**Hand-over note: customer visit, hobby and school-supply chain**

The buyer wants a light-following crawling bug robot, sold as a solder kit. It is a first electronics project for children from about twelve, built at home or in class, and it has to do something lively when it is finished. They would take 20,000 a year. It is a cheap product and competes with pocket-money gifts.

What they asked for:

- It turns toward a light and drives to it. It must respond in an ordinary lit room (100 lux) and stop in the dark.
- The child can set the light sensitivity of each side by hand, and choose between a steady run and a waddling, stepping walk whose pace can be changed.
- At least 0.5 m/s on the level in the steady run.
- It runs and steers on table tops, wood, lino and smooth tile. Indoors only, no carpet.
- No more than 125 mm wide, 100 mm long and 50 mm high when standing, to suit their gift box.
- No more than 90 g ready to run.
- 3 V from household cells that any supermarket sells, changed without tools. At most 0.9 W, and 3 hours of running on a set.
- A beginner builds it with a small soldering iron, pliers, cutters and a screwdriver. Every joint must be easy to reach and to inspect.

It carries nothing and connects to nothing else.

Our side is the usual set-up of a kit firm: packing and light assembly in house, component distributors, and outside suppliers for moulding, stamping, turned parts, sheet metal, wire and spring work, rubber and plastic profiles, circuit boards, printed film, die-cut card and small motors. Nothing is tied to one of them yet.

---

**What the bug has to push**

The mass limit is 90 g. I aim for 70 g, and the parts add up to about 75 g, which is 0.74 N on the floor. Two driven feet and one trailing foot is the least that stands and steers. If the weight spreads evenly, each foot carries about 0.25 N.

Running straight on a smooth floor takes almost nothing. The hard case is a turn with one motor on, because the trailing foot is dragged sideways. At a friction of 0.6 it resists with 0.6 × 0.25 = 0.15 N. The feet stand about 49 mm apart lengthwise and 89 mm across, so the driven foot must push 0.15 × 49 / 89 = 0.08 N, plus its own scrubbing. That lever is why I set the driven feet far apart.

**A wheel small enough to need no gears**

A small 3 V brushed motor, bought with a winding of 21 ohms, gives 0.4 mN m continuously and 0.52 mN m at stall, and runs at about 5,000 rpm. On a 30 mm wheel, 0.4 mN m pushes with only 0.4 / 15 = 0.03 N, so the bug could not turn. A gear train would cure that, but it adds wheels, shafts and a housing to a cheap kit.

The other way is a tiny wheel. A rubber sleeve of 2.9 mm on the bare motor shaft pushes with 0.4 / 1.45 = 0.28 N. It rolls 9.1 mm a turn, so 5,000 rpm gives 0.76 m/s before slip.

A wheel that small can't reach the floor from a level motor. The motor is 9 mm thick, so a level shaft needs a wheel radius of 4.5 mm plus some 2 mm of clearance. That brings the push down to 0.4 / 6.5 = 0.06 N, too little again. So I tilt the motors: each shaft points outward and down at 45 degrees, and the rim of its sleeve touches the floor. The lowest corner of the motor then clears the floor by a little over 2 mm, enough for the smooth floors in the brief, tile joints apart, and for nothing rougher.

**The board as the body**

A moulded body with a circuit board inside is the obvious layout. It needs a mould and more screws, and it hides the joints that the child is meant to see. The load doesn't call for it. Between the trailing foot and the motors the bending moment is at most 0.25 × 48 = 12 N mm. The 48 mm of board between the motors, 1.6 mm thick, sees about 0.6 MPa; FR4 bears over 300. So the board is the whole chassis: FR4, 110 mm wide and 83 mm long, oval, with a recess at the front that leaves two lobes for the eyes and antennae.

The motors pass through windows in it. At 45 degrees a 9 mm motor in a 1.6 mm board needs 9 / cos 45 + 1.6 × tan 45 = 14.3 mm. I make the window 14.4 mm, so its long edges set the slant. Fore and aft it is 17.5 mm for a 17.2 mm motor. Tongues on the motor's cap stand 0.8 mm proud of each arm, land on the board and set the depth. The builder needs no jig. Two solder fillets, each 6 mm long, then join the steel yoke to copper under the board, away from the nylon cap.

**The tail**

A plain wire skid would be cheapest, but it drags on every straight and can scratch a table. I use a rubber roller, 6.5 mm across and 9 mm long, in an 11 mm notch. Its axle is a staple of 1.2 mm tinned steel wire, soldered into two holes. The roller rolls forward freely and scrubs in a turn.

The sleeves reach lower than the roller, so the bug rides 12 degrees nose up. That also gives each sleeve about 12 degrees of toe. It cancels between the sides but costs some scrubbing.

**Cells and current**

The motors and their circuit draw about 0.11 A running, so 3 hours take 0.33 Ah. A common CR2032 coin cell holds about 0.22 Ah and sags badly at this current. Two AA cells weigh 46 g and would bring the bug to 98 g, over the limit. Two alkaline AAA cells weigh 23 g and hold roughly 1 Ah. They lie across the tail in a bought holder with its own leads, fixed by two M2 screws and lock nuts. The cells snap in by hand.

A beginner's solder bridge could draw some 3 / 0.5 = 6 A from fresh cells and make them hot enough to burn a child. So a resettable fuse stands between the red lead and the power switch. It holds 0.5 A, well over the 0.3 A of two stalled motors, and trips at 1 A. Its own resistance is 0.5 to 1.2 ohm, so a bridge still draws at least 3 / 1.7 = 1.8 A and trips it. Only the red lead's pad and the fuse's first joint lie ahead of it, about 16 mm or more from the black lead's pad. A bridge to the power switch's nearest pin, 3.5 mm from the red pad, would bypass the fuse, so one of them must move. On the run the fuse costs up to 0.11 × 1.2 = 0.13 V, which slows the motors by some 6%, to 4,700 rpm.

**Following the light**

A microcontroller would do all this, but it needs programming and teaches little soldering. I stay with discrete leaded parts. On each side a phototransistor for visible light and a 22 k trimmer form a divider that switches the motor on the opposite side, so the bug turns toward the light. A photoresistor would be the usual eye, but it is cadmium sulphide, which the EU and Britain bar from electrical goods like this one.

At 100 lux along its axis the phototransistor passes 0.2 mA. Its lens halves that at 30 degrees off the axis, so in an evenly lit room it gathers about a third, 0.07 mA. A transistor opens at some 0.6 V, which takes 0.6 / 22 = 0.027 mA with the trimmer at its end. A weak specimen with half the current still gives 0.035 mA. On a 10 k trimmer, which takes 0.06 mA, it would leave the bug asleep. The eyes look 30 degrees to each side, so a lamp dead ahead reaches both at half strength. In direct sun a bare phototransistor could pass about 100 mA, and it may carry 20. A 220 ohm resistor in series holds it below 3 / 0.22 = 14.

An LED on two long bent leads lights on the side that sees light; the pair are the antennae.

Two more transistors form a clock that lets the motors run in turn, which makes the waddle. A 1 M trimmer sets the pace, and a slide switch joins the two sides for the steady run. A second slide switch is the power switch. All three trimmers have plug-in spindles for fingers.

**How the pieces are made**

At 20,000 a year the board is etched, drilled and routed. The router asks only for 0.5 mm inside corners in the notch and windows. Sleeves and rollers are cut from extruded rubber tube; neither has a feature that would pay for a mould. The rollers are also tumbled to round their edges. The axle and the four motor links are bent wire. Motors, holder, trimmers, switches and leaded parts are bought.

The only loose cables are the holder's two leads, 1.1 mm thick, soldered about 5 mm beyond its end. The motors don't move on the board, so stiff tinned copper links of 0.5 mm reach their terminals.

**Building and repair**

The leaded parts and switches go in first, then the roller on its axle. Each motor slides in from above and is soldered from below, then takes its sleeve. Links follow, then trimmers, holder, spindles and cells. A worn sleeve pulls off. A dead motor comes out along its slant once its two fillets, its two links and the light trimmer in its path are unsoldered.

**Against the brief**

- Size: met. It stands 110 mm wide, 82 mm long and 44 mm high at the LED tips, within 125, 100 and 50.
- Mass: met by estimate, about 75 g of 90, of which the cells are 23 g and the motors 20 g.
- Speed: 0.71 m/s calculated before slip, behind the fuse, against 0.5; to be tested with the fuse fitted.
- Steering: to be tested. With scrubbing included I estimate 0.21 to 0.38 mN m on ordinary floors, only 5% inside the lasting 0.4 and so not shown. A very grippy floor could ask for about 0.54. Behind the fuse even fresh cells give only 0.49 to 0.51, so there the bug may stick. The roller must be slicker or the motor stronger.
- Smooth tile: not shown. Even a joint somewhat narrower than the 2.9 mm sleeve may catch it; the buyer must name the widths, and the bug must be tried on them.
- Three hours: met by calculation for charge, 0.33 Ah of about 1 Ah. The push left at the sagged voltage must be worked out.
- 3 V and 0.9 W: both motors stalled draw about 0.3 A, which is 0.9 W with no margin; to be measured. Fresh cells at 3.2 V make it 0.9 × (3.2 / 3)² = 1.0 W, a miss: the winding needs more ohms, or the buyer must exempt a stall.
- Light: 100 lux is met by calculation for average parts with the trimmer near its end, and is still to be tested. A weak eye's 0.035 mA barely feeds a trimmer 20% low, which takes 0.034, so a larger one is needed. Stopping in the dark is to be tested.
- Hand settings: met, with a trimmer for each side, one for the pace and a switch for the gait.
- Two gaits: to be tested. I expect steps from about 0.3 s down to 0.05 s.
- Tool-free cell change: met; the cells snap in by hand.
- Beginner's build: met on tools. The holder's two countersunk M2 screws have a cross recess for the builder's own small screwdriver, where hexagon sockets would ask for a 1.3 mm key. The pliers hold the nuts. The soldering is to be tested; all electronic parts are leaded and the joints lie open.
- Cheap: not costed; the parts must be priced at 20,000 a year.

These weak spots stay open. The power switch is the only stop, which the buyer must judge. A stalled motor takes 0.13 A through a transistor rated for 0.1 A lasting, so a jammed bug should be switched off. It needs a driver of higher rating. Nothing stops a builder from fitting a motor half a turn round; the mark on its cap must face forward until cap and window are keyed. The clock's capacitors may see a brief, small reverse voltage at switch-on, to be worked out against their rating.

design.py (build123d, millimetres) builds the pieces and their assembly, and ends with product, the parts list, where each made piece names the folder of its shop programs. Its other words: bodies: what moves as one, the first standing still; joins: how the copies of a body hold; joints: a tree, each at 0 in the pose drawn; holds_by: the pair that keeps a setting, or hand, or load; stops: copies that meet at the end of a range; rolls: how it runs on the floor; cables: drawn only; order: each copy with the way it comes from, and how far; show: about six seconds of the product at work; along: threaded on before the wire is fixed; in_place: wound, tied or threaded where it sits; yearly: how many are made in a year; spec: the ratings, loads, sizes and flows of such a product; drives: what moves each axis. Part 1 of 2:

FILE: design.py
"""Crawling bug: a light-seeking solder kit. The circuit board is the chassis, two slanted motor shafts are its wheels."""
import math

from build123d import *


# ---------------------------------------------------------------- board (x forward, y left, z = 0 on its top face)
BOARD_T = 1.6
NOTCH_X, NOTCH_W = -37.7, 11  # tail notch for the roller
RIM = [(-43.2, NOTCH_W / 2), (-41.8, 16.5), (-38, 29), (-30, 42.3), (-18, 51.4), (-3, 55), (14, 51), (26, 43.3), (34, 34.3), (38.4, 26),
       (39.6, 19.5), (38.3, 15.2), (35.3, 13.6), (31.5, 15.7), (26.5, 18.7), (22.6, 16.1), (19.8, 9.5), (18.9, 0)]  # left half, tail to recess
ROUTER_R = 0.5  # inside corners
MOTOR_X, WINDOW_Y = 6.4, 31.25
WINDOW_L, WINDOW_W = 17.5, 14.4  # the motor wedges between the long edges at its slant, with 0.15 of play at each arm
PITCH = 2.54  # the grid of leaded parts
FINE_HOLE, LEAD_HOLE, PIN_HOLE, WIDE_HOLE, AXLE_HOLE, SCREW_HOLE = 0.7, 0.8, 0.9, 1.3, 1.5, 2.2
LEAD_TAIL = 2.6  # clipped leads end so far under the top face

# ---------------------------------------------------------------- motor, a bought unit with an open frame (z along the shaft, from the yoke's base toward the cap)
SLANT = 45  # of the shafts to the board
MOTOR_DEPTH = 12  # from the window's middle to the yoke's base
MOTOR_L, MOTOR_W = 17.2, 9
YOKE_T, YOKE_R, YOKE_H = 0.8, 0.4, 16.4
FLANGE_X = 5.5  # the arms' turned-in edges end here
RIM_X, RIM_Z, RIM_TOP = 2.6, 2.4, 5  # they run on round the base as a rim, which dips under the rotor
NECK_L = 1.5  # drawn out of the base, round the bush
TAB_W, TAB_TIP = 1.3, 1.7
MAGNET_X, MAGNET_W, MAGNET_H = 3.7, 7.3, 11.5
AIR_GAP, MAGNET_R = 0.35, 7.5  # the face is flatter than the rotor, so the gap opens toward the edges and the rotor doesn't cog
PLUG_Z = YOKE_T + MAGNET_H + 0.2  # the cap's plug ends over the magnets
CAP_WALL, CAP_FIT, DRAFT = 0.8, 0.1, 0.7
SKIRT_Z, LEDGE_Z, CEILING_Z, LUG_Z, CROWN_Z, BOSS_Z = 14, 17.1, 17.2, 17.7, 18.2, 20
TONGUE_W, TONGUE_PROUD = 3, 0.8  # the cap's tongue in each arm
TONGUE_Z = MOTOR_DEPTH + BOARD_T / 2 / math.cos(math.radians(SLANT)) + TONGUE_W / 2 * math.tan(math.radians(SLANT))  # its corner lands on the board and sets the depth
CROWN_L, BOSS_D, MOAT_D, RELIEF = 10.4, 5, 5.8, 0.2
MARK_AT, MARK_D, GATE_L, GATE_W, SEAM_W = (3.5, -2.5), 1.9, 2, 0.4, 0.08  # polarity mark, gate notch and parting line
ARC_SLOT_W, ARC_SLOT_FROM, ARC_SLOT_SPAN = 0.8, 5, 55  # a fork lifts the brushes through these as the cap goes on
BUSH_D, BUSH_L, BUSH_FLANGE_D, BUSH_FLANGE_T = 3, 2.6, 4, 0.5
BUSH_PLAY, PRESS, HUB_PRESS, CAP_PRESS = 0.05, 0.02, 0.012, 0.04
SHAFT_D, SHAFT_L, SHAFT_Z = 1.5, 27.5, -7.8
SHEET_T, SHEETS, CORE_TOP = 0.35, 19, 10  # number of sheets
CORE_Z = CORE_TOP - SHEETS * SHEET_T
ROTOR_D, CORE_HUB_D, TOOTH_W, SHOE_X, SHOE_W, POLES = 8.6, 2.6, 1.5, 2.75, 5.8, 3
ROTOR_CLOCK = 75
COIL_X, COIL_BUILD = 1.35, 1.35
HUB_D, SEGMENT_T, SEGMENT_SPAN = 2.2, 0.25, 112
SEGMENT_CLOCK, TAG_CLOCK = 30, 60  # from a pole: a gap lies under a brush when the pole faces a magnet; the tags stand between the coils
COIL_END_D, KEY_R, KEY_SPAN, KEY_L = 0.25, 1.7, 44, 1.5  # wire ends as they are tinned, and the hub's keys
TAG_Z, TAG_R, TAG_W = 12.5, 2.9, 0.7
COLLAR_D, COLLAR_H, RING_D, RING_H = 3.8, 0.9, 4.3, 1
WASHER_D, WASHER_T, WASHER_PLAY, END_PLAY = 2.8, 0.2, 0.1, 0.5  # the floor holds the rotor up against the cap's bush
SPACER_D = 2.2
UPPER_WASHER_Z = CEILING_Z - BUSH_FLANGE_T - WASHER_T
LOWER_WASHER_Z = YOKE_T + BUSH_FLANGE_T + END_PLAY
SPACER_L = CORE_Z - LOWER_WASHER_Z - WASHER_T
BRUSH_T, BRUSH_R = 0.15, 0.45
TERMINAL_X, TERMINAL_W, TERMINAL_TOP = 6.5, 1.4, 22.2
FOOT_W, LEAF_Z, LEAF_PAST = 2.2, 14.3, 0.8
FINGERS, FINGER_H, FINGER_PITCH, FINGER_L = 3, 0.4, 0.55, 5  # bent past their place, they press with 0.05 N together
EAR_W, EAR_H = 0.3, 0.5  # staked out of the terminal's edges, over the cap
COMMUTATOR_R = HUB_D / 2 + SEGMENT_T
SLEEVE_D, SLEEVE_BORE, SLEEVE_L = 2.9, 1.3, 5
SLEEVE_Z = SHAFT_Z - 0.1
LINK_D, LINK_R, LINK_PAD_Y, LINK_AT, LINK_PAST = 0.5, 1.5, 20.7, 21.4, 1.1  # it crosses the terminal at LINK_AT
BEAD_D = 1.9
FILLET_Y, FILLET_L, FILLET_W, FILLET_H = 33.5, 6, 3, 2  # solder between each arm of a yoke and its land, clear of the nylon cap

# ---------------------------------------------------------------- tail roller
ROLLER_X, ROLLER_D, ROLLER_BORE, ROLLER_L, ROLLER_EDGE = -41.4, 6.5, 1.5, 9, 0.5
AXLE_D, AXLE_SPAN, AXLE_R, AXLE_Z, AXLE_PROUD, AXLE_CHAMFER = 1.2, 14.6, 1.2, -2.5, 0.2, 0.3

# ---------------------------------------------------------------- cell holder, bought with its contacts and leads (cells along y)
HOLDER_X = -22.8
HOLDER_L, HOLDER_W, HOLDER_H, HOLDER_R = 51.4, 23.8, 11.8, 4.5
FLOOR_T, END_T, SIDE_T, SIDE_H, FLOOR_R = 1.2, 1.5, 0.9, 4.5, 0.3
CELL_D, CELL_L, CELL_NUB_D, CELL_NUB_H, CELL_PITCH = 10.3, 44.3, 3.7, 1.2, 11.4  # IEC LR03 (AAA); the bays take 10.5 x 44.5
CELL_Z = FLOOR_T + CELL_D / 2
LIP_FROM, LIP_TO, LIP_ANGLE, LIP_WINDOW = 10, 21.5, 40, 3  # lip and divider leave 9.5 for the cell to snap through
DIVIDER_T, DIVIDER_H, DIVIDER_FROM, GUSSET_FROM, GUSSET_H = 0.9, 8.5, 12, 20.5, 11.4
RAMP_W, RAMP_ANGLE, RAMP_LAND = 3, 20, 0.3  # over each plus eyelet: it leads the cell's nub onto the flange
RECESS_D, RECESS_DEPTH = 7.4, 0.4
SLOT_W, SLOT_H, SLOT_Z = 1.6, 6.4, 6.8
SCREW_Y, SCREW_BOSS_D, SCREW_BOSS_H, SCREW_L, SCREW_D, SCREW_HEAD_D = 7, 5.6, 1.8, 6, 2, 3.8  # ISO 7046 M2
NUT_AF, NUT_H, NUT_COLLAR_D, NUT_COLLAR_H = 4, 1.6, 3.6, 0.6  # ISO 10511 M2
EYELET_D, EYELET_BORE, EYELET_HOLE = 2.5, 1.9, 2.7
EYELET_FLANGE_D, EYELET_FLANGE_T, EYELET_ROLL_D, EYELET_ROLL_T, EYELET_SPLIT = 4.2, 0.35, 3.7, 0.45, 0.3
SPRING_WIRE, SPRING_BASE_R, SPRING_TOP_R, SPRING_TURNS, SPRING_FREE = 0.5, 4.2, 2.4, 3, 7.5
WALL_Y = HOLDER_L / 2 - END_T
EYELET_GRIP = END_T - RECESS_DEPTH + SPRING_WIRE
PLUS_Y = WALL_Y - SPRING_WIRE - EYELET_FLANGE_T
SPRING_FITTED = WALL_Y + PLUS_Y - CELL_L
CRIMP_RING_D, CRIMP_T, CRIMP_X, CRIMP_D, CRIMP_L = 4.4, 0.2, 2.75, 1.6, 2  # each lead is crimped in a tag that its eyelet holds
LEAD_PAD_Y, HOLDER_LEAD_D = 30.6, 1.1
RED_PAD, BLACK_PAD = (HOLDER_X + CELL_PITCH / 2, LEAD_PAD_Y), (-33, LEAD_PAD_Y)

# ---------------------------------------------------------------- trimmers (PT-10 pattern; z along the spindle, 0 at the front) and switches
TRIM_D, TRIM_T, TRIM_HUB_D, TRIM_HUB_H, TRIM_RIM_H, TRIM_RIM_T = 10, 2.8, 5.4, 0.4, 1, 0.8
TRIM_NOSE_W, TRIM_NOSE_L, TRIM_PINS, TRIM_LEG_W, TRIM_LEG_T, TRIM_TURN = 7.4, 5.2, 5, 1, 0.3, 235
TRIM_ROTOR_D, TRIM_JOURNAL_D, TRIM_HEX, TRIM_SOCKET = 5.6, 3.4, 2, 3.5  # hexagon socket 2 AF
TRIM_BACK = TRIM_HUB_H + TRIM_T
SENSE_AT, SPEED_AT = (16.7, 13.1, 7), (8.2, 0, 6)
SPINDLE_D, SPINDLE_L, GRIP_D, GRIP_L, GRIP_RIBS, RIB_H, PLUG_L = 2.8, 10.2, 3.1, 4.8, 16, 0.2, 3
SPINDLE_FOOT_D, SPINDLE_FOOT_H, SPINDLE_CHAMFER = 3.2, 1, 0.3
PLUG_PLAY, CRUSH_D, CRUSH = 0.06, 0.5, 0.1  # three crush ribs on the plug stand so far past the socket's flats
SWITCH_AT = (-26.5, 34.8)  # middle of the shell's front face
SWITCH_L, SWITCH_H, SWITCH_DEPTH, SHELL_T, BACK_T = 10, 5.2, 4.8, 0.35, 0.8
LEVER_W, LEVER_L, SWITCH_TRAVEL, SWITCH_PINS, SWITCH_PIN_Y = 3, 3.3, 3, 3, 6.2

# ---------------------------------------------------------------- leaded parts: place (x, y, angle) of the left one; the right one mirrors it
RESISTOR_D, RESISTOR_L, RESISTOR_WIRE = 2.4, 6.5, 0.55  # DIN 0207
TO92_D, TO92_H, TO92_Z, TO92_FLAT, TO92_BACK, TO92_WIRE = 4.5, 4.5, 2.8, 1.5, 0.7, 0.45
ELCO_D, ELCO_H, ELCO_PITCH = 5, 11, 2
EYE_OUT, EYE_Z, EYE_TILT = 1.9, 2.3, 12  # phototransistor in an LED's 3 mm case
FUSE_W, FUSE_H, FUSE_T, FUSE_Z, FUSE_PITCH = 7.9, 10.7, 3.1, 3, 5.1
LED_D, LED_L, LED_FLANGE_D, LED_FLANGE_T, LED_TILT = 3, 5, 3.5, 1, 36
LED_KINKS = [(0.8, 6.5), (-2.5, 15.8)]  # sideways and up
LED_NECK = 3.3
WIRE_D = 0.5
TIMING_R_AT, COLLECTOR_R_AT, DRIVE_R_AT, BASE_R_AT, LED_R_AT = (-3.9, 7.7, 0), (1.4, 13.3, -45), (-4.8, 45.2, 45), (13.9, 43.8, 0), (26.7, 24.5, 0)
CLOCK_T_AT, SENSE_T_AT, GATE_T_AT, MOTOR_T_AT = (-3.7, 4.4, 180), (-11.6, 36.5, 180), (-16.1, 42.6, 180), (4.1, 46.1, 180)
ELCO_AT, EYE_AT, LED_AT = (-6.6, 14.3, 180), (26.6, 32.2, -60), (36.25, 18.3, -135)
EYE_R_AT, FUSE_AT = (22, 33.2, 90), (-7.4, 24, 90)  # there is one fuse, on the left

ON_BASE = (Align.CENTER, Align.CENTER, Align.MIN)
SIDES = (1, -1)  # left, right


def polar(radius, angle):
    return radius * math.cos(math.radians(angle)), radius * math.sin(math.radians(angle))


def pair(at):
    """The left place and its mirror image, for a part that is symmetric about its own y axis."""
    x, y, angle = at
    return [Location((x, y, 0), angle), Location((x, -y, 0), 180 - angle)]


def bent_wire(points, diameter, radius):
    """Round wire through the points, with bends of that radius."""
    with BuildPart() as wire:
        with BuildLine() as path:
            FilletPolyline(*points, radius=radius)
        with BuildSketch(Plane(points[0], z_dir=Vector(points[1]) - Vector(points[0]))):
            Circle(diameter / 2)
        sweep(path=path.wire())
    return wire.part


def ring(outside, bore, height):
    with BuildPart() as part:
        with BuildSketch():
            Circle(outside / 2)
            Circle(bore / 2, mode=Mode.SUBTRACT)
        extrude(amount=height)
    return part.part


def sector(inner, outer, start, span):
    with BuildSketch() as face:
        with BuildLine():
            a = CenterArc((0, 0), outer, start, span)
            b = CenterArc((0, 0), inner, start, span)
            Line(a @ 0, b @ 0)
            Line(a @ 1, b @ 1)
        make_face()
    return face.sketch


# ---------------------------------------------------------------- places on the board
MOTORS = [Location((MOTOR_X, side * WINDOW_Y, -BOARD_T / 2), (side * SLANT, 0, 0)) * Pos(0, 0, -MOTOR_DEPTH) for side in SIDES]
ROTORS = [motor * Rot(0, 0, ROTOR_CLOCK) for motor in MOTORS]
FILLETS = [Location((MOTOR_X + end * MOTOR_L / 2, side * FILLET_Y, -BOARD_T), 90 - 90 * end) for side in SIDES for end in SIDES]
HOLDER = Pos(HOLDER_X, 0, 0)
SENSE_TRIMMERS = [Location(Plane((SENSE_AT[0], side * SENSE_AT[1], SENSE_AT[2]), x_dir=(0, 0, 1), z_dir=(1, 0, 0))) for side in SIDES]
TRIMMERS = [Pos(*SPEED_AT), *SENSE_TRIMMERS]
SWITCHES = pair((*SWITCH_AT, -135))[:1] + [Location((SWITCH_AT[0], -SWITCH_AT[1], 0), -45)]
LINK_XS = [MOTOR_X + end * (TERMINAL_X + BRUSH_T / 2) + (BRUSH_T + LINK_D) / 2 for end in (-1, 1)]
LINKS = [Location((x, side * LINK_PAD_Y, 0), 90 * side) for side in SIDES for x in LINK_XS]
CROSSING = (MOTORS[0] * Pos(0, 0, LINK_AT)).position
LINK_REACH, LINK_RISE = CROSSING.Y - LINK_PAD_Y, CROSSING.Z
LINK_KNEE = LINK_RISE - LINK_REACH * math.tan(math.radians(SLANT))
WIPER_Z = -TRIM_BACK - TRIM_LEG_T
EYE_HEAD = Location((0, EYE_OUT, EYE_Z), (EYE_TILT - 90, 0, 0))
LED_BASE = tuple(kink + neck for kink, neck in zip(LED_KINKS[-1], polar(LED_NECK, 90 - LED_TILT)))

RESISTOR_PINS = [(-2 * PITCH, 0), (2 * PITCH, 0)]
TO92_PINS = [(-PITCH, 0), (0, PITCH - 0.2), (PITCH, 0)]  # collector, base, emitter
TWO_PINS = [(-PITCH / 2, 0), (PITCH / 2, 0)]
ELCO_PINS = [(-ELCO_PITCH / 2, 0), (ELCO_PITCH / 2, 0)]
FUSE_PINS = [(-FUSE_PITCH / 2, 0), (FUSE_PITCH / 2, 0)]
SPEED_PINS = [(-TRIM_NOSE_L - TRIM_LEG_T / 2, TRIM_PINS / 2), ((TRIM_D + TRIM_LEG_T) / 2, 0), (-TRIM_NOSE_L - TRIM_LEG_T / 2, -TRIM_PINS / 2)]
SENSE_PINS = [(-TRIM_HUB_H + TRIM_LEG_T / 2, TRIM_PINS / 2), (WIPER_Z + TRIM_LEG_T / 2, 0), (-TRIM_HUB_H + TRIM_LEG_T / 2, -TRIM_PINS / 2)]

# Reference, left then right: places, pins, hole.
PARTS = {
    ("R2", "R1"): (pair(TIMING_R_AT), RESISTOR_PINS, LEAD_HOLE),
    ("R3", "R4"): (pair(COLLECTOR_R_AT), RESISTOR_PINS, LEAD_HOLE),
    ("R5", "R8"): (pair(DRIVE_R_AT), RESISTOR_PINS, LEAD_HOLE),
    ("R6", "R7"): (pair(BASE_R_AT), RESISTOR_PINS, LEAD_HOLE),
    ("R9", "R10"): (pair(LED_R_AT), RESISTOR_PINS, LEAD_HOLE),
    ("R11", "R12"): (pair(EYE_R_AT), RESISTOR_PINS, LEAD_HOLE),
    ("Q9", "Q10"): (pair(EYE_AT), TWO_PINS, LEAD_HOLE),
    ("F1",): (pair(FUSE_AT)[:1], FUSE_PINS, LEAD_HOLE),
    ("D1", "D2"): (pair(LED_AT), TWO_PINS, LEAD_HOLE),
    ("C1", "C2"): (pair(ELCO_AT), ELCO_PINS, LEAD_HOLE),
    ("Q2", "Q1"): (pair(CLOCK_T_AT), TO92_PINS, FINE_HOLE),
    ("Q3", "Q4"): (pair(SENSE_T_AT), TO92_PINS, FINE_HOLE),
    ("Q5", "Q6"): (pair(GATE_T_AT), TO92_PINS, FINE_HOLE),
    ("Q7", "Q8"): (pair(MOTOR_T_AT), TO92_PINS, FINE_HOLE),
    ("SW1", "SW2"): (SWITCHES, [(k * SWITCH_PINS, SWITCH_PIN_Y) for k in (-1, 0, 1)], PIN_HOLE),
    ("RV1",): ([Pos(*SPEED_AT[:2])], SPEED_PINS, WIDE_HOLE),
    ("RV2", "RV3"): ([Pos(SENSE_AT[0], side * SENSE_AT[1]) for side in SIDES], SENSE_PINS, WIDE_HOLE),
    ("M1", "M2"): ([Pos(0, side * LINK_PAD_Y) for side in SIDES], [(x, 0) for x in LINK_XS], LEAD_HOLE),
    ("J1",): ([Pos(0, 0)], [RED_PAD, BLACK_PAD], WIDE_HOLE),
    ("H1",): ([Pos(ROLLER_X, 0)], [(0, side * AXLE_SPAN / 2) for side in SIDES], AXLE_HOLE),
}
PLACE = {ref: place for refs, (places, _, _) in PARTS.items() for ref, place in zip(refs, places)}
HOLES = {ref: ([tuple((PLACE[ref] * Pos(*pin)).position)[:2] for pin in pins], hole) for refs, (_, pins, hole) in PARTS.items() for ref in refs}
SCREWS = [(HOLDER_X, side * SCREW_Y) for side in SIDES]


# ---------------------------------------------------------------- chassis
def board_outline():
    with BuildSketch() as outline:
        with BuildLine():
            Spline(*RIM, *[(x, -y) for x, y in RIM[-2::-1]])
            FilletPolyline(RIM[0], (NOTCH_X, NOTCH_W / 2), (NOTCH_X, -NOTCH_W / 2), (RIM[0][0], -NOTCH_W / 2), radius=ROUTER_R)
        make_face()
        with Locations(*[(MOTOR_X, side * WINDOW_Y) for side in SIDES]):
            RectangleRounded(WINDOW_L, WINDOW_W, ROUTER_R, mode=Mode.SUBTRACT)
    return outline.sketch


def make_chassis_board():
    outline = board_outline()
    with BuildPart() as board:
        with BuildSketch():
            add(outline)
            for spots, hole in [*HOLES.values(), (SCREWS, SCREW_HOLE)]:
                with Locations(*spots):
                    Circle(hole / 2, mode=Mode.SUBTRACT)
        extrude(amount=BOARD_T)
    return board.part


def make_roller():
    with BuildPart() as roller:
        Cylinder(ROLLER_D / 2, ROLLER_L, align=ON_BASE)
        fillet(roller.edges().filter_by(GeomType.CIRCLE), ROLLER_EDGE)
        Hole(ROLLER_BORE / 2)
    return roller.part


def make_axle():
    """A staple under the board, with chamfered ends that lead into the soft roller's bore and the pads."""
    half = AXLE_SPAN / 2
    staple = bent_wire([(0, -half, AXLE_PROUD), (0, -half, AXLE_Z), (0, half, AXLE_Z), (0, half, AXLE_PROUD)], AXLE_D, AXLE_R)
    with BuildPart() as axle:
        add(staple)
        chamfer(axle.edges().group_by(Axis.Z)[-1], AXLE_CHAMFER)
    return axle.part


# ---------------------------------------------------------------- motor: stator
def make_yoke():
    """A drawn can of tinned steel with its flat sides cut away; base, rim and neck carry the flux from arm to arm. Its four tabs are clinched over the cap."""
    outer_r = YOKE_R + YOKE_T
    window = [(RIM_X, RIM_Z), (FLANGE_X, RIM_TOP), (FLANGE_X, YOKE_H)]
    with BuildPart() as room:
        with Locations((0, 0, YOKE_T)):
            Box(MOTOR_L - 2 * YOKE_T, MOTOR_W - 2 * YOKE_T, YOKE_H, align=ON_BASE)
        fillet(room.edges().group_by(Axis.Z)[0] + room.edges().filter_by(Axis.Z), YOKE_R)
    with BuildPart() as part:
        Box(MOTOR_L, MOTOR_W, YOKE_H, align=ON_BASE)
        fillet(part.edges().group_by(Axis.Z)[0] + part.edges().filter_by(Axis.Z), outer_r)
        add(room.part, mode=Mode.SUBTRACT)
        with BuildSketch(Plane.XZ):
            Polygon(*window, *[(-x, z) for x, z in window[::-1]], align=None)
        extrude(amount=MOTOR_W, both=True, mode=Mode.SUBTRACT)
        with Locations((0, 0, -NECK_L)):
            Cylinder(BUSH_D / 2 + YOKE_T, NECK_L, align=ON_BASE)
        for x in (FLANGE_X, -FLANGE_X - TAB_W):
            with BuildSketch(Plane.YZ.offset(x)):  # tabs
                with Locations((0, LEDGE_Z + YOKE_T)):
                    RectangleRounded(MOTOR_W, YOKE_H, outer_r, align=(Align.CENTER, Align.MAX))
                with Locations((0, LEDGE_Z)):
                    RectangleRounded(MOTOR_W - 2 * YOKE_T, YOKE_H, YOKE_R, align=(Align.CENTER, Align.MAX), mode=Mode.SUBTRACT)
                with Locations((0, YOKE_H)):
                    Rectangle(MOTOR_W, YOKE_H, align=(Align.CENTER, Align.MIN), mode=Mode.INTERSECT)
                    Rectangle(2 * TAB_TIP, YOKE_H, mode=Mode.SUBTRACT)
            extrude(amount=TAB_W)
        with Locations((0, 0, TONGUE_Z - CAP_FIT)):  # notches for the cap's tongues
            Box(2 * MOTOR_L, TONGUE_W + CAP_FIT, YOKE_H, align=ON_BASE, mode=Mode.SUBTRACT)
        Hole(BUSH_D / 2)
    return part.part


def make_magnet():
    """Ferrite Y30. It stands on the yoke's base and clings to an arm, between the turned-in edges and under the cap, with no glue."""
    back = MOTOR_L / 2 - YOKE_T
    with BuildPart() as magnet:
        with BuildSketch(Plane.XY.offset(YOKE_T)):
            with Locations((MAGNET_X, 0)):
                RectangleRounded(back - MAGNET_X, MAGNET_W, YOKE_R, align=(Align.MIN, Align.CENTER))
            with Locations((ROTOR_D / 2 + AIR_GAP - MAGNET_R, 0)):
                Circle(MAGNET_R, mode=Mode.SUBTRACT)
        extrude(amount=MAGNET_H)
        with Locations((back, 0, YOKE_T)):  # the heel and the foot's sides clear the yoke's bends
            Box(2 * YOKE_R, MOTOR_W, 2 * YOKE_R, rotation=(0, 45, 0), mode=Mode.SUBTRACT)
        with Locations(*[(0, side * MAGNET_W / 2, YOKE_T) for side in SIDES]):
            Box(MOTOR_L, 2 * YOKE_R, 2 * YOKE_R, rotation=(45, 0, 0), mode=Mode.SUBTRACT)
    return magnet.part


def make_bush():
    """The flange lies under z = 0, toward the rotor, which traps the bush in its seat."""
    with BuildPart() as bush:
        Cylinder((BUSH_D + PRESS) / 2, BUSH_L, align=ON_BASE)
        chamfer(bush.edges().group_by(Axis.Z)[-1], 0.2)
        with Locations((0, 0, -BUSH_FLANGE_T)):
            Cylinder(BUSH_FLANGE_D / 2, BUSH_FLANGE_T, align=ON_BASE)
        Hole((SHAFT_D + BUSH_PLAY) / 2)
        chamfer(bush.edges().filter_by(GeomType.CIRCLE).group_by(SortBy.RADIUS)[0], 0.2)
    return bush.part


def cap_room():
    """Brush room, bush seat and terminal slots"""
    plug_l, plug_w = MOTOR_L - 2 * (YOKE_T + CAP_FIT), MOTOR_W - 2 * (YOKE_T + CAP_FIT)
    with BuildPart() as room:
        with BuildSketch(Plane.XY.offset(YOKE_H)):
            RectangleRounded(plug_l - 2 * CAP_WALL, plug_w - 2 * CAP_WALL, 0.3)
        extrude(amount=PLUG_Z - YOKE_H, taper=-DRAFT)
        with BuildSketch(Plane.XY.offset(CEILING_Z)):
            RectangleRounded(CROWN_L - 2 * CAP_WALL, MOTOR_W - 2 * CAP_WALL - 2 * CAP_FIT, 0.3)
        extrude(amount=PLUG_Z - CEILING_Z, taper=-DRAFT)
        fillet(room.edges().group_by(Axis.Z)[-1], CAP_WALL / 4)
        with Locations((0, 0, CEILING_Z)):
            Cylinder((BUSH_D - CAP_PRESS) / 2, BOSS_Z - CEILING_Z, align=ON_BASE)
        with BuildSketch(Plane.XY.offset(YOKE_H)):  # a round hole with two slits, which grip the terminal's edges
            with Locations(*[(end * (TERMINAL_X + BRUSH_T / 2), 0) for end in SIDES]):
                Rectangle(BRUSH_T - PRESS, TERMINAL_W - 2 * PRESS)
                Circle(0.4)
        extrude(amount=LUG_Z - YOKE_H)
    return room.part


def make_end_cap():
    room, slot = cap_room(), sector(BOSS_D / 2, BOSS_D / 2 + ARC_SLOT_W, ARC_SLOT_FROM, ARC_SLOT_SPAN)
    tab_x, notch_w = FLANGE_X + TAB_W / 2, TAB_W + 4 * CAP_FIT
    with BuildPart() as cap:
        with BuildSketch(Plane.XY.offset(YOKE_H)):
            RectangleRounded(MOTOR_L, MOTOR_W, 0.3)
        extrude(amount=LUG_Z - YOKE_H, taper=DRAFT)
        for z in (CROWN_Z, SKIRT_Z):  # crown and skirt, between the yoke's edges
            with BuildSketch(Plane.XY.offset(YOKE_H)):
                Rectangle(CROWN_L, MOTOR_W)
            extrude(amount=z - YOKE_H, taper=DRAFT)
        with BuildSketch(Plane.XY.offset(YOKE_H)):  # plug: it centres in the yoke and traps the magnets
            RectangleRounded(MOTOR_L - 2 * (YOKE_T + CAP_FIT), MOTOR_W - 2 * (YOKE_T + CAP_FIT), YOKE_R)
        extrude(amount=PLUG_Z - YOKE_H, taper=DRAFT)
        Box(CROWN_L - CAP_WALL, MOTOR_W, SKIRT_Z, align=ON_BASE, mode=Mode.SUBTRACT)
        with BuildSketch(Plane.XZ):  # tongues
            out, flush = MOTOR_L / 2 + TONGUE_PROUD, MOTOR_L / 2 - CAP_FIT
            Polygon((-out, TONGUE_Z), (out, TONGUE_Z), (out, YOKE_H), (flush, LUG_Z), (-flush, LUG_Z), (-out, YOKE_H), align=None)
        extrude(amount=TONGUE_W / 2, both=True)
        with BuildSketch(Plane.XY.offset(CROWN_Z)):  # moat round the boss, polarity mark and gate notch
            Circle(MOAT_D / 2)
            with Locations(MARK_AT):
                Circle(MARK_D / 2)
            with Locations((0, MOTOR_W / 2)):
                Rectangle(GATE_L, 2 * GATE_W)
        extrude(amount=-RELIEF, mode=Mode.SUBTRACT)
        with Locations(*[(0, side * MOTOR_W / 2, CEILING_Z) for side in SIDES]):  # parting line
            Box(CROWN_L, 2 * SEAM_W, SEAM_W, mode=Mode.SUBTRACT)
        with BuildSketch(Plane.XY.offset(CROWN_Z - RELIEF)):
            Circle(BOSS_D / 2)
        extrude(amount=BOSS_Z - CROWN_Z + RELIEF, taper=DRAFT)
        fillet(cap.edges().group_by(Axis.Z)[-1], 0.25)
        for x in (tab_x, -tab_x):  # notches and ledges for the yoke's tabs
            with BuildSketch(Plane.YZ.offset(x)):
                with Locations((0, YOKE_H)):
                    Rectangle(MOTOR_W, BOSS_Z - YOKE_H, align=(Align.CENTER, Align.MIN))
                    Rectangle(2 * (TAB_TIP - CAP_FIT), YOKE_H, mode=Mode.SUBTRACT)
                with Locations((0, LEDGE_Z)):
                    RectangleRounded(MOTOR_W - 2 * YOKE_T - CAP_FIT, YOKE_H, YOKE_R, align=(Align.CENTER, Align.MAX), mode=Mode.SUBTRACT)
            extrude(amount=notch_w / 2, both=True, mode=Mode.SUBTRACT)
        with BuildSketch(Plane.XY.offset(CEILING_Z)):
            with PolarLocations(0, 2):
                add(slot)
        extrude(amount=CROWN_Z - CEILING_Z, mode=Mode.SUBTRACT)
        add(room, mode=Mode.SUBTRACT)
    return cap.part


def make_brush():
    """Terminal, foot and leaf in one strip, staked in the cap. The leaf's fingers are clad with silver alloy and run in contact grease"""
    half = TERMINAL_W / 2
    with BuildPart() as brush:
        with BuildSketch(Plane.YZ.offset(TERMINAL_X)):
            with Locations((0, YOKE_H)):
                Rectangle(TERMINAL_W, TERMINAL_TOP - YOKE_H, align=(Align.CENTER, Align.MIN))
            with Locations((TERMINAL_W / 2 - FOOT_W, LEAF_Z)):
                Rectangle(FOOT_W, YOKE_H - LEAF_Z, align=(Align.MIN, Align.MIN))
            Polygon((-half - EAR_W, LUG_Z), (half + EAR_W, LUG_Z), (half, LUG_Z + EAR_H), (-half, LUG_Z + EAR_H), align=None)
        extrude(amount=BRUSH_T)
        with BuildSketch(Plane.XY.offset(LEAF_Z)):
            with Locations((TERMINAL_X + BRUSH_T, COMMUTATOR_R + BRUSH_T)):
                RectangleRounded(MOTOR_L, MOTOR_W, BRUSH_R + BRUSH_T, align=(Align.MAX, Align.MAX))
            with Locations((TERMINAL_X, COMMUTATOR_R)):
                RectangleRounded(MOTOR_L, MOTOR_W, BRUSH_R, align=(Align.MAX, Align.MAX), mode=Mode.SUBTRACT)
            with Locations((-LEAF_PAST, TERMINAL_W / 2)):
                Rectangle(MOTOR_L, MOTOR_W, align=(Align.MIN, Align.MIN), mode=Mode.INTERSECT)
        extrude(amount=(FINGERS - 1) * FINGER_PITCH + FINGER_H)
        with Locations(*[(-LEAF_PAST, COMMUTATOR_R, LEAF_Z + k * FINGER_PITCH + FINGER_H) for k in range(FINGERS - 1)]):
            Box(FINGER_L, 4 * BRUSH_T, FINGER_PITCH - FINGER_H, align=(Align.MIN, Align.CENTER, Align.MIN), mode=Mode.SUBTRACT)
    return brush.part


# ---------------------------------------------------------------- motor: rotor
def make_shaft():
    with BuildPart() as shaft:
        Cylinder(SHAFT_D / 2, SHAFT_L, align=ON_BASE)
        chamfer(shaft.edges().filter_by(GeomType.CIRCLE), 0.15)
    return shaft.part


def make_rotor_stack():
    seam = ring(2 * ROTOR_D, ROTOR_D - SEAM_W, SEAM_W / 2)
    with BuildPart() as stack:
        with BuildSketch(Plane.XY.offset(CORE_Z)):
            with PolarLocations(0, POLES):
                Rectangle(SHOE_X, TOOTH_W, align=(Align.MIN, Align.CENTER))
                with Locations((SHOE_X, 0)):
                    Rectangle(ROTOR_D, SHOE_W, align=(Align.MIN, Align.CENTER))
            Circle(CORE_HUB_D / 2)
            Circle(ROTOR_D / 2, mode=Mode.INTERSECT)
            Circle((SHAFT_D - PRESS) / 2, mode=Mode.SUBTRACT)
        extrude(amount=SHEETS * SHEET_T)
        with Locations(*[(0, 0, CORE_Z + k * SHEET_T) for k in range(1, SHEETS)]):
            add(seam, mode=Mode.SUBTRACT)
    return stack.part


def make_coil():
    """One wire, wound round the three teeth in delta: from each tooth one end rises to the tag beside it, the other passes round the collar to the next tag"""
    width, height = TOOTH_W + 2 * COIL_BUILD, CORE_TOP - CORE_Z + 2 * COIL_BUILD
    top, near, far, round_r = CORE_TOP + COIL_BUILD, polar(TAG_R - 0.3, TAG_CLOCK - 3), TAG_CLOCK + 360 / POLES, COLLAR_D / 2 + COIL_END_D
    ends = [bent_wire([((COIL_X + SHOE_X) / 2, TOOTH_W, CORE_TOP), (*near, top), (*near, TAG_Z)], COIL_END_D, 0.5),
            bent_wire([(round_r, 0, top - 0.6), *[(*polar(round_r, far * k / 6), top + 0.3 + 0.09 * k) for k in range(7)], (*polar(round_r, far), TAG_Z)], COIL_END_D, 0.2)]
    with BuildPart() as pole:
        with BuildSketch(Plane.YZ.offset(COIL_X)):
            with Locations((0, (CORE_Z + CORE_TOP) / 2)):
                RectangleRounded(width, height, COIL_BUILD + 0.4)
        extrude(amount=SHOE_X - COIL_X)
        fillet(pole.edges().filter_by(Plane.YZ), 0.45)
        add(ends)
        with Locations((0, 0, CORE_Z)):
            Box(ROTOR_D, TOOTH_W, CORE_TOP - CORE_Z, align=ON_BASE, mode=Mode.SUBTRACT)
    with BuildPart() as coil:
        with PolarLocations(0, POLES):
            add(pole.part)
    return coil.part


def make_commutator_hub():
    """Three keys reach into the core's slots and fix the timing"""
    key, foot = [sector(inner, KEY_R, TAG_CLOCK - KEY_SPAN / 2, KEY_SPAN) for inner in (CORE_HUB_D / 2 + 0.03, HUB_D / 2 - 0.1)]
    with BuildPart() as hub:
        with BuildSketch(Plane.XZ):
            Polygon(((SHAFT_D - HUB_PRESS) / 2, CORE_TOP), (HUB_D / 2, CORE_TOP), (HUB_D / 2, CORE_TOP + COIL_BUILD + 0.1), (COLLAR_D / 2, TAG_Z - COLLAR_H), (COLLAR_D / 2, TAG_Z),
                    (HUB_D / 2, TAG_Z), (HUB_D / 2, UPPER_WASHER_Z), ((SHAFT_D - HUB_PRESS) / 2, UPPER_WASHER_Z), align=None)
        revolve()
        for face, amount in ((foot, 0.5), (key, -KEY_L)):
            with BuildSketch(Plane.XY.offset(CORE_TOP)), PolarLocations(0, POLES):
                add(face)
            extrude(amount=amount)
    return hub.part


def make_commutator_segments():
    segment = sector(HUB_D / 2, COMMUTATOR_R, SEGMENT_CLOCK - SEGMENT_SPAN / 2, SEGMENT_SPAN)
    with BuildPart() as segments:
        with BuildSketch(Plane.XY.offset(TAG_Z)):
            with PolarLocations(0, POLES):
                add(segment)
        extrude(amount=UPPER_WASHER_Z - TAG_Z - 0.3)
        with BuildSketch(Plane.XY.offset(TAG_Z)):
            with PolarLocations(HUB_D / 2, POLES, TAG_CLOCK):
                Rectangle(TAG_R - HUB_D / 2, TAG_W, align=(Align.MIN, Align.CENTER))
        extrude(amount=SEGMENT_T)
    return segments.part


def make_commutator_ring():
    return ring(RING_D, 2 * COMMUTATOR_R, RING_H)


def make_spacer():
    return ring(SPACER_D, SHAFT_D + WASHER_PLAY, SPACER_L)


def make_thrust_washer():
    return ring(WASHER_D, SHAFT_D + WASHER_PLAY, WASHER_T)


def make_sleeve():
    return ring(SLEEVE_D, SLEEVE_BORE, SLEEVE_L)


def make_motor_link():
    """Up from its pad, then square across the terminal."""
    run, rise = polar(LINK_PAST, SLANT)
    return bent_wire([(0, 0, -LEAD_TAIL), (0, 0, LINK_KNEE), (LINK_REACH + run, 0, LINK_RISE + rise)], LINK_D, LINK_R)


def make_solder_bead():
    """Round a terminal (along z) and the link that crosses it (along y)."""
    with BuildPart() as bead:
        with Locations(((BRUSH_T + LINK_D) / 4, 0, 0)):
            Sphere(BEAD_D / 2)
        Box(BRUSH_T, TERMINAL_W, 2 * BEAD_D, mode=Mode.SUBTRACT)
        with Locations(((BRUSH_T + LINK_D) / 2, 0, 0)):
            Box(LINK_D, 2 * BEAD_D, LINK_D, mode=Mode.SUBTRACT)
    return bead.part


def make_solder_fillet():
    """In the corner between a yoke's arm (x = 0) and its land under the board (z = 0)"""
    with BuildPart() as solder:
        with BuildSketch(Plane.XZ):
            with BuildLine():
                Polyline((FILLET_W, 0), (0, 0), (0, -FILLET_H))
                RadiusArc((0, -FILLET_H), (FILLET_W, 0), 2 * FILLET_W)
            make_face()
        extrude(amount=FILLET_L / 2, both=True)
        with BuildSketch():  # it runs out round on the land
            RectangleRounded(2 * FILLET_W, FILLET_L, FILLET_H)
        extrude(amount=-FILLET_H, mode=Mode.INTERSECT)
    return solder.part


# ---------------------------------------------------------------- cell holder
def lip_room():
    """The room under the four lips, open through windows in the floor"""
    radius, (tip_x, tip_z) = HOLDER_W / 2 - SIDE_T - CELL_PITCH / 2, polar(HOLDER_W / 2 - SIDE_T - CELL_PITCH / 2, LIP_ANGLE)
    lean, inner = math.tan(math.radians(DRAFT)), HOLDER_W / 2 - SIDE_T
    with BuildPart() as room:
        with BuildSketch(Plane.XZ.offset(LIP_FROM)):
            with BuildLine():
                arc = CenterArc((CELL_PITCH / 2, CELL_Z), radius, 0, LIP_ANGLE)
                Polyline(arc @ 1, (inner - LIP_WINDOW + 0.5, CELL_Z + tip_z), (inner - LIP_WINDOW, 0), (inner + CELL_Z * lean, 0), arc @ 0)
            make_face()
        extrude(amount=LIP_TO - LIP_FROM)
        mirror(about=Plane.XZ)
        mirror(about=Plane.YZ)
    return room.part


def holder_end_holes():
    """Recesses and eyelet holes in the end walls, deeper on the left for the leads' tags, and the slot that the series wire passes."""
    with BuildPart() as holes:
        for side in SIDES:
            face = Plane((0, side * HOLDER_L / 2, CELL_Z), x_dir=(1, 0, 0), z_dir=(0, -side, 0))
            with BuildSketch(face):
                with GridLocations(CELL_PITCH, 0, 2, 1):
                    Circle(RECESS_D / 2)
            extrude(amount=RECESS_DEPTH + CRIMP_T * (side > 0), taper=10)
            with Locations(face), GridLocations(CELL_PITCH, 0, 2, 1):
                Cylinder(EYELET_HOLE / 2, END_T + SPRING_WIRE, align=ON_BASE)
        with BuildSketch(Plane((0, -HOLDER_L / 2, SLOT_Z), x_dir=(1, 0, 0), z_dir=(0, 1, 0))):
            RectangleRounded(SLOT_W, SLOT_H, 0.4)
        extrude(amount=END_T + SPRING_WIRE + 0.1, taper=DRAFT)
    return holes.part


def holder_room():
    """The bays, and what is cut down of the sides."""
    lean = math.tan(math.radians(DRAFT))
    with BuildPart() as room:
        with BuildSketch(Plane.XY.offset(CELL_Z)):
            Rectangle(HOLDER_W - 2 * SIDE_T, 2 * WALL_Y)
        extrude(amount=FLOOR_T - CELL_Z, taper=DRAFT)
        fillet(room.edges().group_by(Axis.Z)[0], FLOOR_R)
        with BuildSketch(Plane.YZ):  # the sides are cut down, and further in the middle for a finger
            Polygon((-WALL_Y, CELL_Z), (-LIP_FROM, CELL_Z), (-LIP_FROM + 2, SIDE_H), (LIP_FROM - 2, SIDE_H), (LIP_FROM, CELL_Z), (WALL_Y, CELL_Z),
                    (WALL_Y + (HOLDER_H - CELL_Z) * lean, HOLDER_H), (-WALL_Y - (HOLDER_H - CELL_Z) * lean, HOLDER_H), align=None)
        extrude(amount=2 * HOLDER_W, both=True)
    return room.part

def make_holder():
    lean, half, in_wall = math.tan(math.radians(DRAFT)), HOLDER_W / 2, WALL_Y + 0.2
    ramp_z = CELL_Z + EYELET_FLANGE_D / 2 + 0.1
    ramp_top = ramp_z + RAMP_LAND + (in_wall - PLUS_Y) / math.tan(math.radians(RAMP_ANGLE))
    room, under_lips, end_holes = holder_room(), lip_room(), holder_end_holes()
    lip = sector(half - SIDE_T - CELL_PITCH / 2, half - CELL_PITCH / 2, 0, LIP_ANGLE)
    with BuildPart() as holder:
        with BuildSketch(Plane.XZ) as profile:
            Polygon((half - CELL_Z * lean, 0), (half, CELL_Z), (half - (HOLDER_H - CELL_Z) * lean, HOLDER_H),
                    (-half + (HOLDER_H - CELL_Z) * lean, HOLDER_H), (-half, CELL_Z), (-half + CELL_Z * lean, 0), align=None)
            fillet(profile.vertices().group_by(Axis.Y)[-1], HOLDER_R)
        extrude(amount=HOLDER_L / 2, both=True)
        add(room, mode=Mode.SUBTRACT)
        with BuildPart(mode=Mode.PRIVATE) as lips:
            with BuildSketch(Plane.XZ.offset(LIP_FROM)):
                with Locations((CELL_PITCH / 2, CELL_Z)):
                    add(lip)
            extrude(amount=LIP_TO - LIP_FROM)
            with BuildSketch(Plane.YZ):  # divider between the cells; it rises to the end wall
                Polygon((DIVIDER_FROM, FLOOR_T), (in_wall, FLOOR_T), (in_wall, GUSSET_H), (GUSSET_FROM, DIVIDER_H), (DIVIDER_FROM, DIVIDER_H), align=None)
            extrude(amount=DIVIDER_T / 2, both=True)
            mirror(about=Plane.XZ)
            mirror(about=Plane.YZ)
        add(lips.part)
        add(under_lips, mode=Mode.SUBTRACT)
        with BuildSketch(Plane.XY.offset(FLOOR_T)):  # a pad behind the front plus eyelet stands in for the spring wire
            with Locations((CELL_PITCH / 2, in_wall)):
                Rectangle(EYELET_FLANGE_D + 0.4, SPRING_WIRE + 0.2 + (CELL_Z - FLOOR_T) * lean, align=(Align.CENTER, Align.MAX))
        extrude(amount=ramp_z - FLOOR_T, taper=DRAFT)
        for side in SIDES:  # ramps, flush with the plus eyelets' flanges
            with BuildSketch(Plane((side * CELL_PITCH / 2, 0, 0), x_dir=(0, side, 0), z_dir=(side, 0, 0))):
                Polygon((PLUS_Y, ramp_z), (in_wall, ramp_z), (in_wall, ramp_top), (PLUS_Y, ramp_z + RAMP_LAND), align=None)
            extrude(amount=RAMP_W / 2, both=True)
        with Locations(*[(0, side * SCREW_Y, 0) for side in SIDES]):
            Cone(SCREW_BOSS_D / 2 + 0.5, SCREW_BOSS_D / 2, SCREW_BOSS_H, align=ON_BASE)
        with Locations(*[(0, side * SCREW_Y, SCREW_BOSS_H) for side in SIDES]):
            CounterSinkHole(SCREW_HOLE / 2, SCREW_HEAD_D / 2, counter_sink_angle=90)
        add(end_holes, mode=Mode.SUBTRACT)
    return holder.part


def make_eyelet():
    """The flange (under z = 0) is a cell's contact; the far end splits in three as it is rolled over."""
    with BuildPart() as eyelet:
        with Locations((0, 0, EYELET_GRIP)):
            Cylinder(EYELET_ROLL_D / 2, EYELET_ROLL_T, align=ON_BASE)
        fillet(eyelet.edges().group_by(Axis.Z)[-1], 0.35)
        with Locations((0, 0, EYELET_GRIP)), PolarLocations(0, 3):
            Box(EYELET_ROLL_D, EYELET_SPLIT, EYELET_ROLL_T, align=(Align.MIN, Align.CENTER, Align.MIN), mode=Mode.SUBTRACT)
        Cylinder(EYELET_D / 2, EYELET_GRIP, align=ON_BASE)
        with Locations((0, 0, -EYELET_FLANGE_T)):
            Cylinder(EYELET_FLANGE_D / 2, EYELET_FLANGE_T, align=ON_BASE)
        fillet(eyelet.edges().group_by(Axis.Z)[0], 0.25)
        Hole(EYELET_BORE / 2)
    return eyelet.part


def make_lead_tag():
    """A ring under an eyelet's rolled end, with a barrel that is crimped on the lead, so that no iron comes near the holder"""
    with BuildPart() as tag:
        with BuildSketch():
            Circle(CRIMP_RING_D / 2)
            Rectangle(CRIMP_X, CRIMP_D, align=(Align.MIN, Align.CENTER))
            Circle(EYELET_D / 2, mode=Mode.SUBTRACT)
        extrude(amount=CRIMP_T)
        with Locations((CRIMP_X, 0, 0)):
            Cylinder(CRIMP_D / 2, CRIMP_L, align=ON_BASE)
        with Locations((CRIMP_X, 0, CRIMP_T)):
            Cylinder(HOLDER_LEAD_D / 2, CRIMP_L, align=ON_BASE, mode=Mode.SUBTRACT)
    return tag.part


def cell_spring(eye_x):
    """A conical coil on z = 0, as the cell holds it. Its wire ends in an eye under an eyelet at eye_x: its own (0), or the next cell's."""
    z, eye_r, steps = SPRING_WIRE / 2, (EYELET_D + SPRING_WIRE) / 2 + 0.05, 12
    rise = SPRING_FITTED + 0.1 - SPRING_WIRE
    if eye_x:
        lead = [(eye_x + polar(eye_r, a)[0], polar(eye_r, a)[1], z) for a in range(-180, 91, 45)] + [(eye_x / 2 + 1.5, 2.4, z), (eye_x / 2, 3, z), (eye_x / 4, 3.9, z)]
    else:
        lead = [(*polar(eye_r + (SPRING_BASE_R - eye_r) * max(0, a + 180) / 270, a), z) for a in range(-450, 90, 30)]
    coil = []
    for k in range((SPRING_TURNS * 2 + 1) * steps // 2 + 1):
        turn = k / steps
        lift = min(max(turn - 0.5, 0) / (SPRING_TURNS - 0.5), 1)
        coil.append((*polar(SPRING_BASE_R + (SPRING_TOP_R - SPRING_BASE_R) * min(turn / SPRING_TURNS, 1), 90 + 360 * turn), z + rise * lift))
    with BuildPart() as spring:
        with BuildLine() as path:
            Spline(*lead, *coil)
        with BuildSketch(Plane(path.line @ 0, z_dir=path.line % 0)):
            Circle(SPRING_WIRE / 2)
        sweep(path=path.line)
    return spring.part


def make_end_spring():
    return cell_spring(0)


def make_series_spring():
    return cell_spring(CELL_PITCH)


def make_cell():
    with BuildPart() as cell:
        Cylinder(CELL_D / 2, CELL_L - CELL_NUB_H, align=ON_BASE)
        fillet(cell.edges().filter_by(GeomType.CIRCLE), 0.5)
        Cylinder(CELL_NUB_D / 2, CELL_L, align=ON_BASE)
    return cell.part


def make_screw():
    with BuildPart() as screw:
        with BuildSketch(Plane.XZ):
            Polygon((0, 0), (SCREW_HEAD_D / 2, 0), (SCREW_D / 2, (SCREW_D - SCREW_HEAD_D) / 2), (SCREW_D / 2, -SCREW_L), (0, -SCREW_L), align=None)
        revolve()
        for plane in (Plane.XZ, Plane.YZ):  # cross recess
            with BuildSketch(plane):
                Polygon((-0.95, 0), (0.95, 0), (0.3, -0.9), (-0.3, -0.9), align=None)
            extrude(amount=0.2, both=True, mode=Mode.SUBTRACT)
    return screw.part


def make_nut():
    with BuildPart() as nut:
        with BuildSketch():
            RegularPolygon(NUT_AF / 2, 6, major_radius=False)
            Circle(SCREW_D / 2, mode=Mode.SUBTRACT)
        extrude(amount=NUT_H)
        with BuildSketch(Plane.XY.offset(NUT_H)):
            Circle(NUT_COLLAR_D / 2)
            Circle((SCREW_D - PRESS) / 2, mode=Mode.SUBTRACT)  # the nylon collar grips the thread
        extrude(amount=NUT_COLLAR_H)
    return nut.part


# ---------------------------------------------------------------- trimmers and switches
def trimmer_case():
    """The end terminals lie toward -x."""
    with BuildPart() as case:
        with BuildSketch(Plane.XY.offset(-TRIM_HUB_H)):
            Circle(TRIM_D / 2)
            Rectangle(TRIM_NOSE_L, TRIM_NOSE_W, align=(Align.MAX, Align.CENTER))
        extrude(amount=-TRIM_T)
        with BuildSketch(Plane.XY.offset(-TRIM_BACK)):  # rim round the rotor, open where the wiper's plate passes
            Circle(TRIM_D / 2)
            Circle(TRIM_D / 2 - TRIM_RIM_T, mode=Mode.SUBTRACT)
            Rectangle(TRIM_D, 2.4, mode=Mode.SUBTRACT)
            with Locations((-1.2, 0)):
                Rectangle(3, TRIM_D, mode=Mode.SUBTRACT)
        extrude(amount=-TRIM_RIM_H)
        with Locations((0, 0, -TRIM_HUB_H)):
            Cylinder(TRIM_HUB_D / 2, TRIM_HUB_H, align=ON_BASE)
            with Locations(*[(1.3 - TRIM_NOSE_L, side * (TRIM_PINS / 2 - 0.2)) for side in SIDES]):
                Cylinder(0.55, TRIM_HUB_H + 0.1, align=ON_BASE)  # studs, staked over the terminals
        Hole(TRIM_JOURNAL_D / 2)
    return case.part


def trimmer_terminals(lying):
    """Two end terminals on the front and the wiper's plate on the back, with legs for a lying or an upright trimmer."""
    with BuildPart() as terminals:
        with BuildSketch(Plane.XY.offset(-TRIM_HUB_H)):
            with Locations(*[(-TRIM_NOSE_L, side * (TRIM_PINS / 2 - 0.3)) for side in SIDES]):
                RectangleRounded(4, 2.8, 0.6, align=(Align.MIN, Align.CENTER))
            with Locations(*[(1 - TRIM_NOSE_L, side * TRIM_PINS / 2) for side in SIDES]):
                Rectangle(1 + (TRIM_LEG_T if lying else SENSE_AT[2] + LEAD_TAIL - TRIM_NOSE_L), TRIM_LEG_W, align=(Align.MAX, Align.CENTER))
            Circle(TRIM_HUB_D / 2, mode=Mode.SUBTRACT)
            with Locations(*[(1.3 - TRIM_NOSE_L, side * (TRIM_PINS / 2 - 0.2)) for side in SIDES]):
                Circle(0.55, mode=Mode.SUBTRACT)
        extrude(amount=TRIM_LEG_T)
        with BuildSketch(Plane.XY.offset(WIPER_Z)):
            Circle(TRIM_D / 2 - TRIM_RIM_T - 0.1)
            Rectangle(TRIM_D, 2.2, mode=Mode.ADD)
            if lying:
                Rectangle(TRIM_D / 2 + TRIM_LEG_T, TRIM_LEG_W, align=(Align.MIN, Align.CENTER))
            else:
                Rectangle(SENSE_AT[2] + LEAD_TAIL, TRIM_LEG_W, align=(Align.MAX, Align.CENTER))
            Circle(TRIM_JOURNAL_D / 2, mode=Mode.SUBTRACT)
        extrude(amount=TRIM_LEG_T)
        if lying:
            foot = -SPEED_AT[2] - LEAD_TAIL
            for (x, y), top in zip(SPEED_PINS, (-TRIM_HUB_H, WIPER_Z, -TRIM_HUB_H)):
                with Locations((x, y, foot)):
                    Box(TRIM_LEG_T, TRIM_LEG_W, top - foot, align=ON_BASE)
    return terminals.part


def make_trimmer_rotor():
    with BuildPart() as rotor:
        with Locations((0, 0, WIPER_Z - TRIM_RIM_H)):
            Cylinder(TRIM_ROTOR_D / 2, TRIM_RIM_H, align=ON_BASE)
            chamfer(rotor.edges().group_by(Axis.Z)[0], 0.2)
            Cone(TRIM_ROTOR_D / 2 - 0.7, TRIM_ROTOR_D / 2 - 1.2, 0.5, align=ON_BASE, mode=Mode.SUBTRACT)
        with Locations((0, 0, WIPER_Z)):
            Cylinder(TRIM_JOURNAL_D / 2 - 0.03, -WIPER_Z, align=ON_BASE)
        with BuildSketch():
            RegularPolygon(TRIM_HEX / 2, 6, major_radius=False)
        extrude(amount=-TRIM_SOCKET, mode=Mode.SUBTRACT)
    return rotor.part


def make_spindle():
    ribs = [polar(GRIP_D / 2 - RIB_H * (k % 3 == 2), 360 * k / (3 * GRIP_RIBS)) for k in range(3 * GRIP_RIBS)]
    with BuildPart() as spindle:
        with BuildSketch(Plane.XY.offset(SPINDLE_L - GRIP_L)):
            Polygon(*ribs, align=None)
        with BuildSketch(Plane.XY.offset(SPINDLE_L)):
            Polygon(*[(0.95 * x, 0.95 * y) for x, y in ribs], align=None)
        loft(ruled=True)
        with BuildSketch(Plane.XY.offset(SPINDLE_L - GRIP_L)):
            Circle(SPINDLE_D / 2)
        extrude(amount=GRIP_L - SPINDLE_L, taper=DRAFT)
        Cylinder(SPINDLE_FOOT_D / 2, SPINDLE_FOOT_H, align=ON_BASE)
        with BuildSketch(Plane.XZ):  # chamfer across the ribs' ends
            r = GRIP_D / 2
            Polygon((r - 2 * SPINDLE_CHAMFER, SPINDLE_L + SPINDLE_CHAMFER), (r + SPINDLE_CHAMFER, SPINDLE_L - 2 * SPINDLE_CHAMFER), (r + SPINDLE_CHAMFER, SPINDLE_L + SPINDLE_CHAMFER), align=None)
        revolve(mode=Mode.SUBTRACT)
        with BuildSketch():  # plug for the rotor's hexagon socket
            RegularPolygon((TRIM_HEX - PLUG_PLAY) / 2, 6, major_radius=False)
        extrude(amount=-PLUG_L)
        chamfer(spindle.edges().group_by(Axis.Z)[0], 0.3)
        with PolarLocations((TRIM_HEX - CRUSH_D) / 2 + CRUSH, 3, 90):
            Cylinder(CRUSH_D / 2, PLUG_L / 2, align=(Align.CENTER, Align.CENTER, Align.MAX))
            with Locations((0, 0, -PLUG_L / 2)):
                Cone(CRUSH_D / 5, CRUSH_D / 2, PLUG_L / 4, align=(Align.CENTER, Align.CENTER, Align.MAX))
    return spindle.part


def make_switch_shell():
    """The lever points to -y; the front face lies on y = 0."""
    with BuildPart() as shell:
        with BuildSketch(Plane.YZ):
            RectangleRounded(2 * SWITCH_DEPTH, SWITCH_H, 2 * SHELL_T, align=(Align.MIN, Align.MIN))
            with Locations((SHELL_T, SHELL_T)):
                RectangleRounded(2 * SWITCH_DEPTH, SWITCH_H - 2 * SHELL_T, SHELL_T, align=(Align.MIN, Align.MIN), mode=Mode.SUBTRACT)
            Rectangle(SWITCH_DEPTH - BACK_T, SWITCH_H, align=(Align.MIN, Align.MIN), mode=Mode.INTERSECT)
        extrude(amount=SWITCH_L / 2, both=True)
        with Locations((0, SWITCH_DEPTH - BACK_T, SWITCH_H / 2)), GridLocations(4.4, 0, 2, 1):  # claws round the back
            Box(2.2, BACK_T + SHELL_T, SWITCH_H, align=(Align.CENTER, Align.MIN, Align.CENTER))
            Box(2.2, BACK_T, SWITCH_H - 2 * SHELL_T, align=(Align.CENTER, Align.MIN, Align.CENTER), mode=Mode.SUBTRACT)
            Box(2.2, 2 * BACK_T, SWITCH_H - 2, align=(Align.CENTER, Align.MIN, Align.CENTER), mode=Mode.SUBTRACT)
        with Locations((0, 0, SWITCH_H / 2)):
            Box(LEVER_W + SWITCH_TRAVEL, 2 * SHELL_T, LEVER_W + 0.2, mode=Mode.SUBTRACT)
    return shell.part


def make_switch_back():
    with BuildPart() as back:
        with Locations((0, SWITCH_DEPTH - BACK_T / 2, SWITCH_H / 2)):
            Box(SWITCH_L, BACK_T, SWITCH_H)
            with Locations(*[(x, 0, z) for x in (-2.2, 2.2) for z in ((SHELL_T - SWITCH_H) / 2, (SWITCH_H - SHELL_T) / 2)]):
                Box(2.2, BACK_T, SHELL_T, mode=Mode.SUBTRACT)
    return back.part


def make_switch_pins():
    pin = bent_wire([(0, SWITCH_DEPTH, SWITCH_H / 2), (0, SWITCH_PIN_Y, SWITCH_H / 2), (0, SWITCH_PIN_Y, -LEAD_TAIL)], 0.7, 0.6)
    with BuildPart() as pins:
        with GridLocations(SWITCH_PINS, 0, 3, 1):
            add(pin)
    return pins.part


def make_switch_slider():
    with BuildPart() as slider:
        with Locations((0, SHELL_T + 0.05, SWITCH_H / 2)):
            Box(SWITCH_L - SWITCH_TRAVEL, SWITCH_DEPTH - BACK_T - SHELL_T - 0.05, SWITCH_H - 4 * SHELL_T, align=(Align.CENTER, Align.MIN, Align.CENTER))
            Box(LEVER_W, LEVER_L + SHELL_T + 0.05, LEVER_W, align=(Align.CENTER, Align.MAX, Align.CENTER))
        with Locations((0, -LEVER_L, SWITCH_H / 2)), GridLocations(LEVER_W / 4, 0, 3, 1):
            Box(0.3, 0.3, LEVER_W, rotation=(0, 0, 45), mode=Mode.SUBTRACT)
    return slider.part


# ---------------------------------------------------------------- leaded parts, each on the board's top face
def make_resistor():
    r, half = RESISTOR_D / 2, RESISTOR_L / 2
    with BuildPart() as body:
        with BuildSketch(Plane.XY.offset(r)) as profile:
            Polygon((-half, 0), (half, 0), (half, r), (half - 1.8, r), (half - 2.3, r - 0.15), (2.3 - half, r - 0.15), (1.8 - half, r), (-half, r), align=None)
            fillet(profile.vertices().filter_by(lambda v: abs(v.X) > half - 0.01 and v.Y > 0.01), 0.85)
        revolve(axis=Axis((0, 0, r), (1, 0, 0)))
    return body.part


def make_resistor_lead():
    z = RESISTOR_D / 2
    return bent_wire([(RESISTOR_L / 2, 0, z), (2 * PITCH, 0, z), (2 * PITCH, 0, -LEAD_TAIL)], RESISTOR_WIRE, 1)


def make_transistor():
    """TO-92; the flat faces -y."""
    with BuildPart() as body:
        with BuildSketch(Plane.XY.offset(TO92_Z)):
            with Locations((0, TO92_BACK)):
                Circle(TO92_D / 2)
                with Locations((0, -TO92_FLAT)):
                    Rectangle(TO92_D, TO92_D, align=(Align.CENTER, Align.MAX), mode=Mode.SUBTRACT)
        extrude(amount=TO92_H)
        fillet(body.edges().group_by(Axis.Z)[-1], 0.15)
    return body.part


def transistor_lead(spread):
    """Out of the body at x = 0, and splayed along x to its pad."""
    return bent_wire([(0, 0, TO92_Z), (0, 0, TO92_Z - 0.5), (spread, 0, 0.4), (spread, 0, -LEAD_TAIL)], TO92_WIRE, 0.5)


def make_outer_lead():
    return transistor_lead(math.hypot(PITCH / 2, TO92_BACK / 2))


def make_base_lead():
    return transistor_lead(TO92_PINS[1][1] - TO92_BACK / 2)
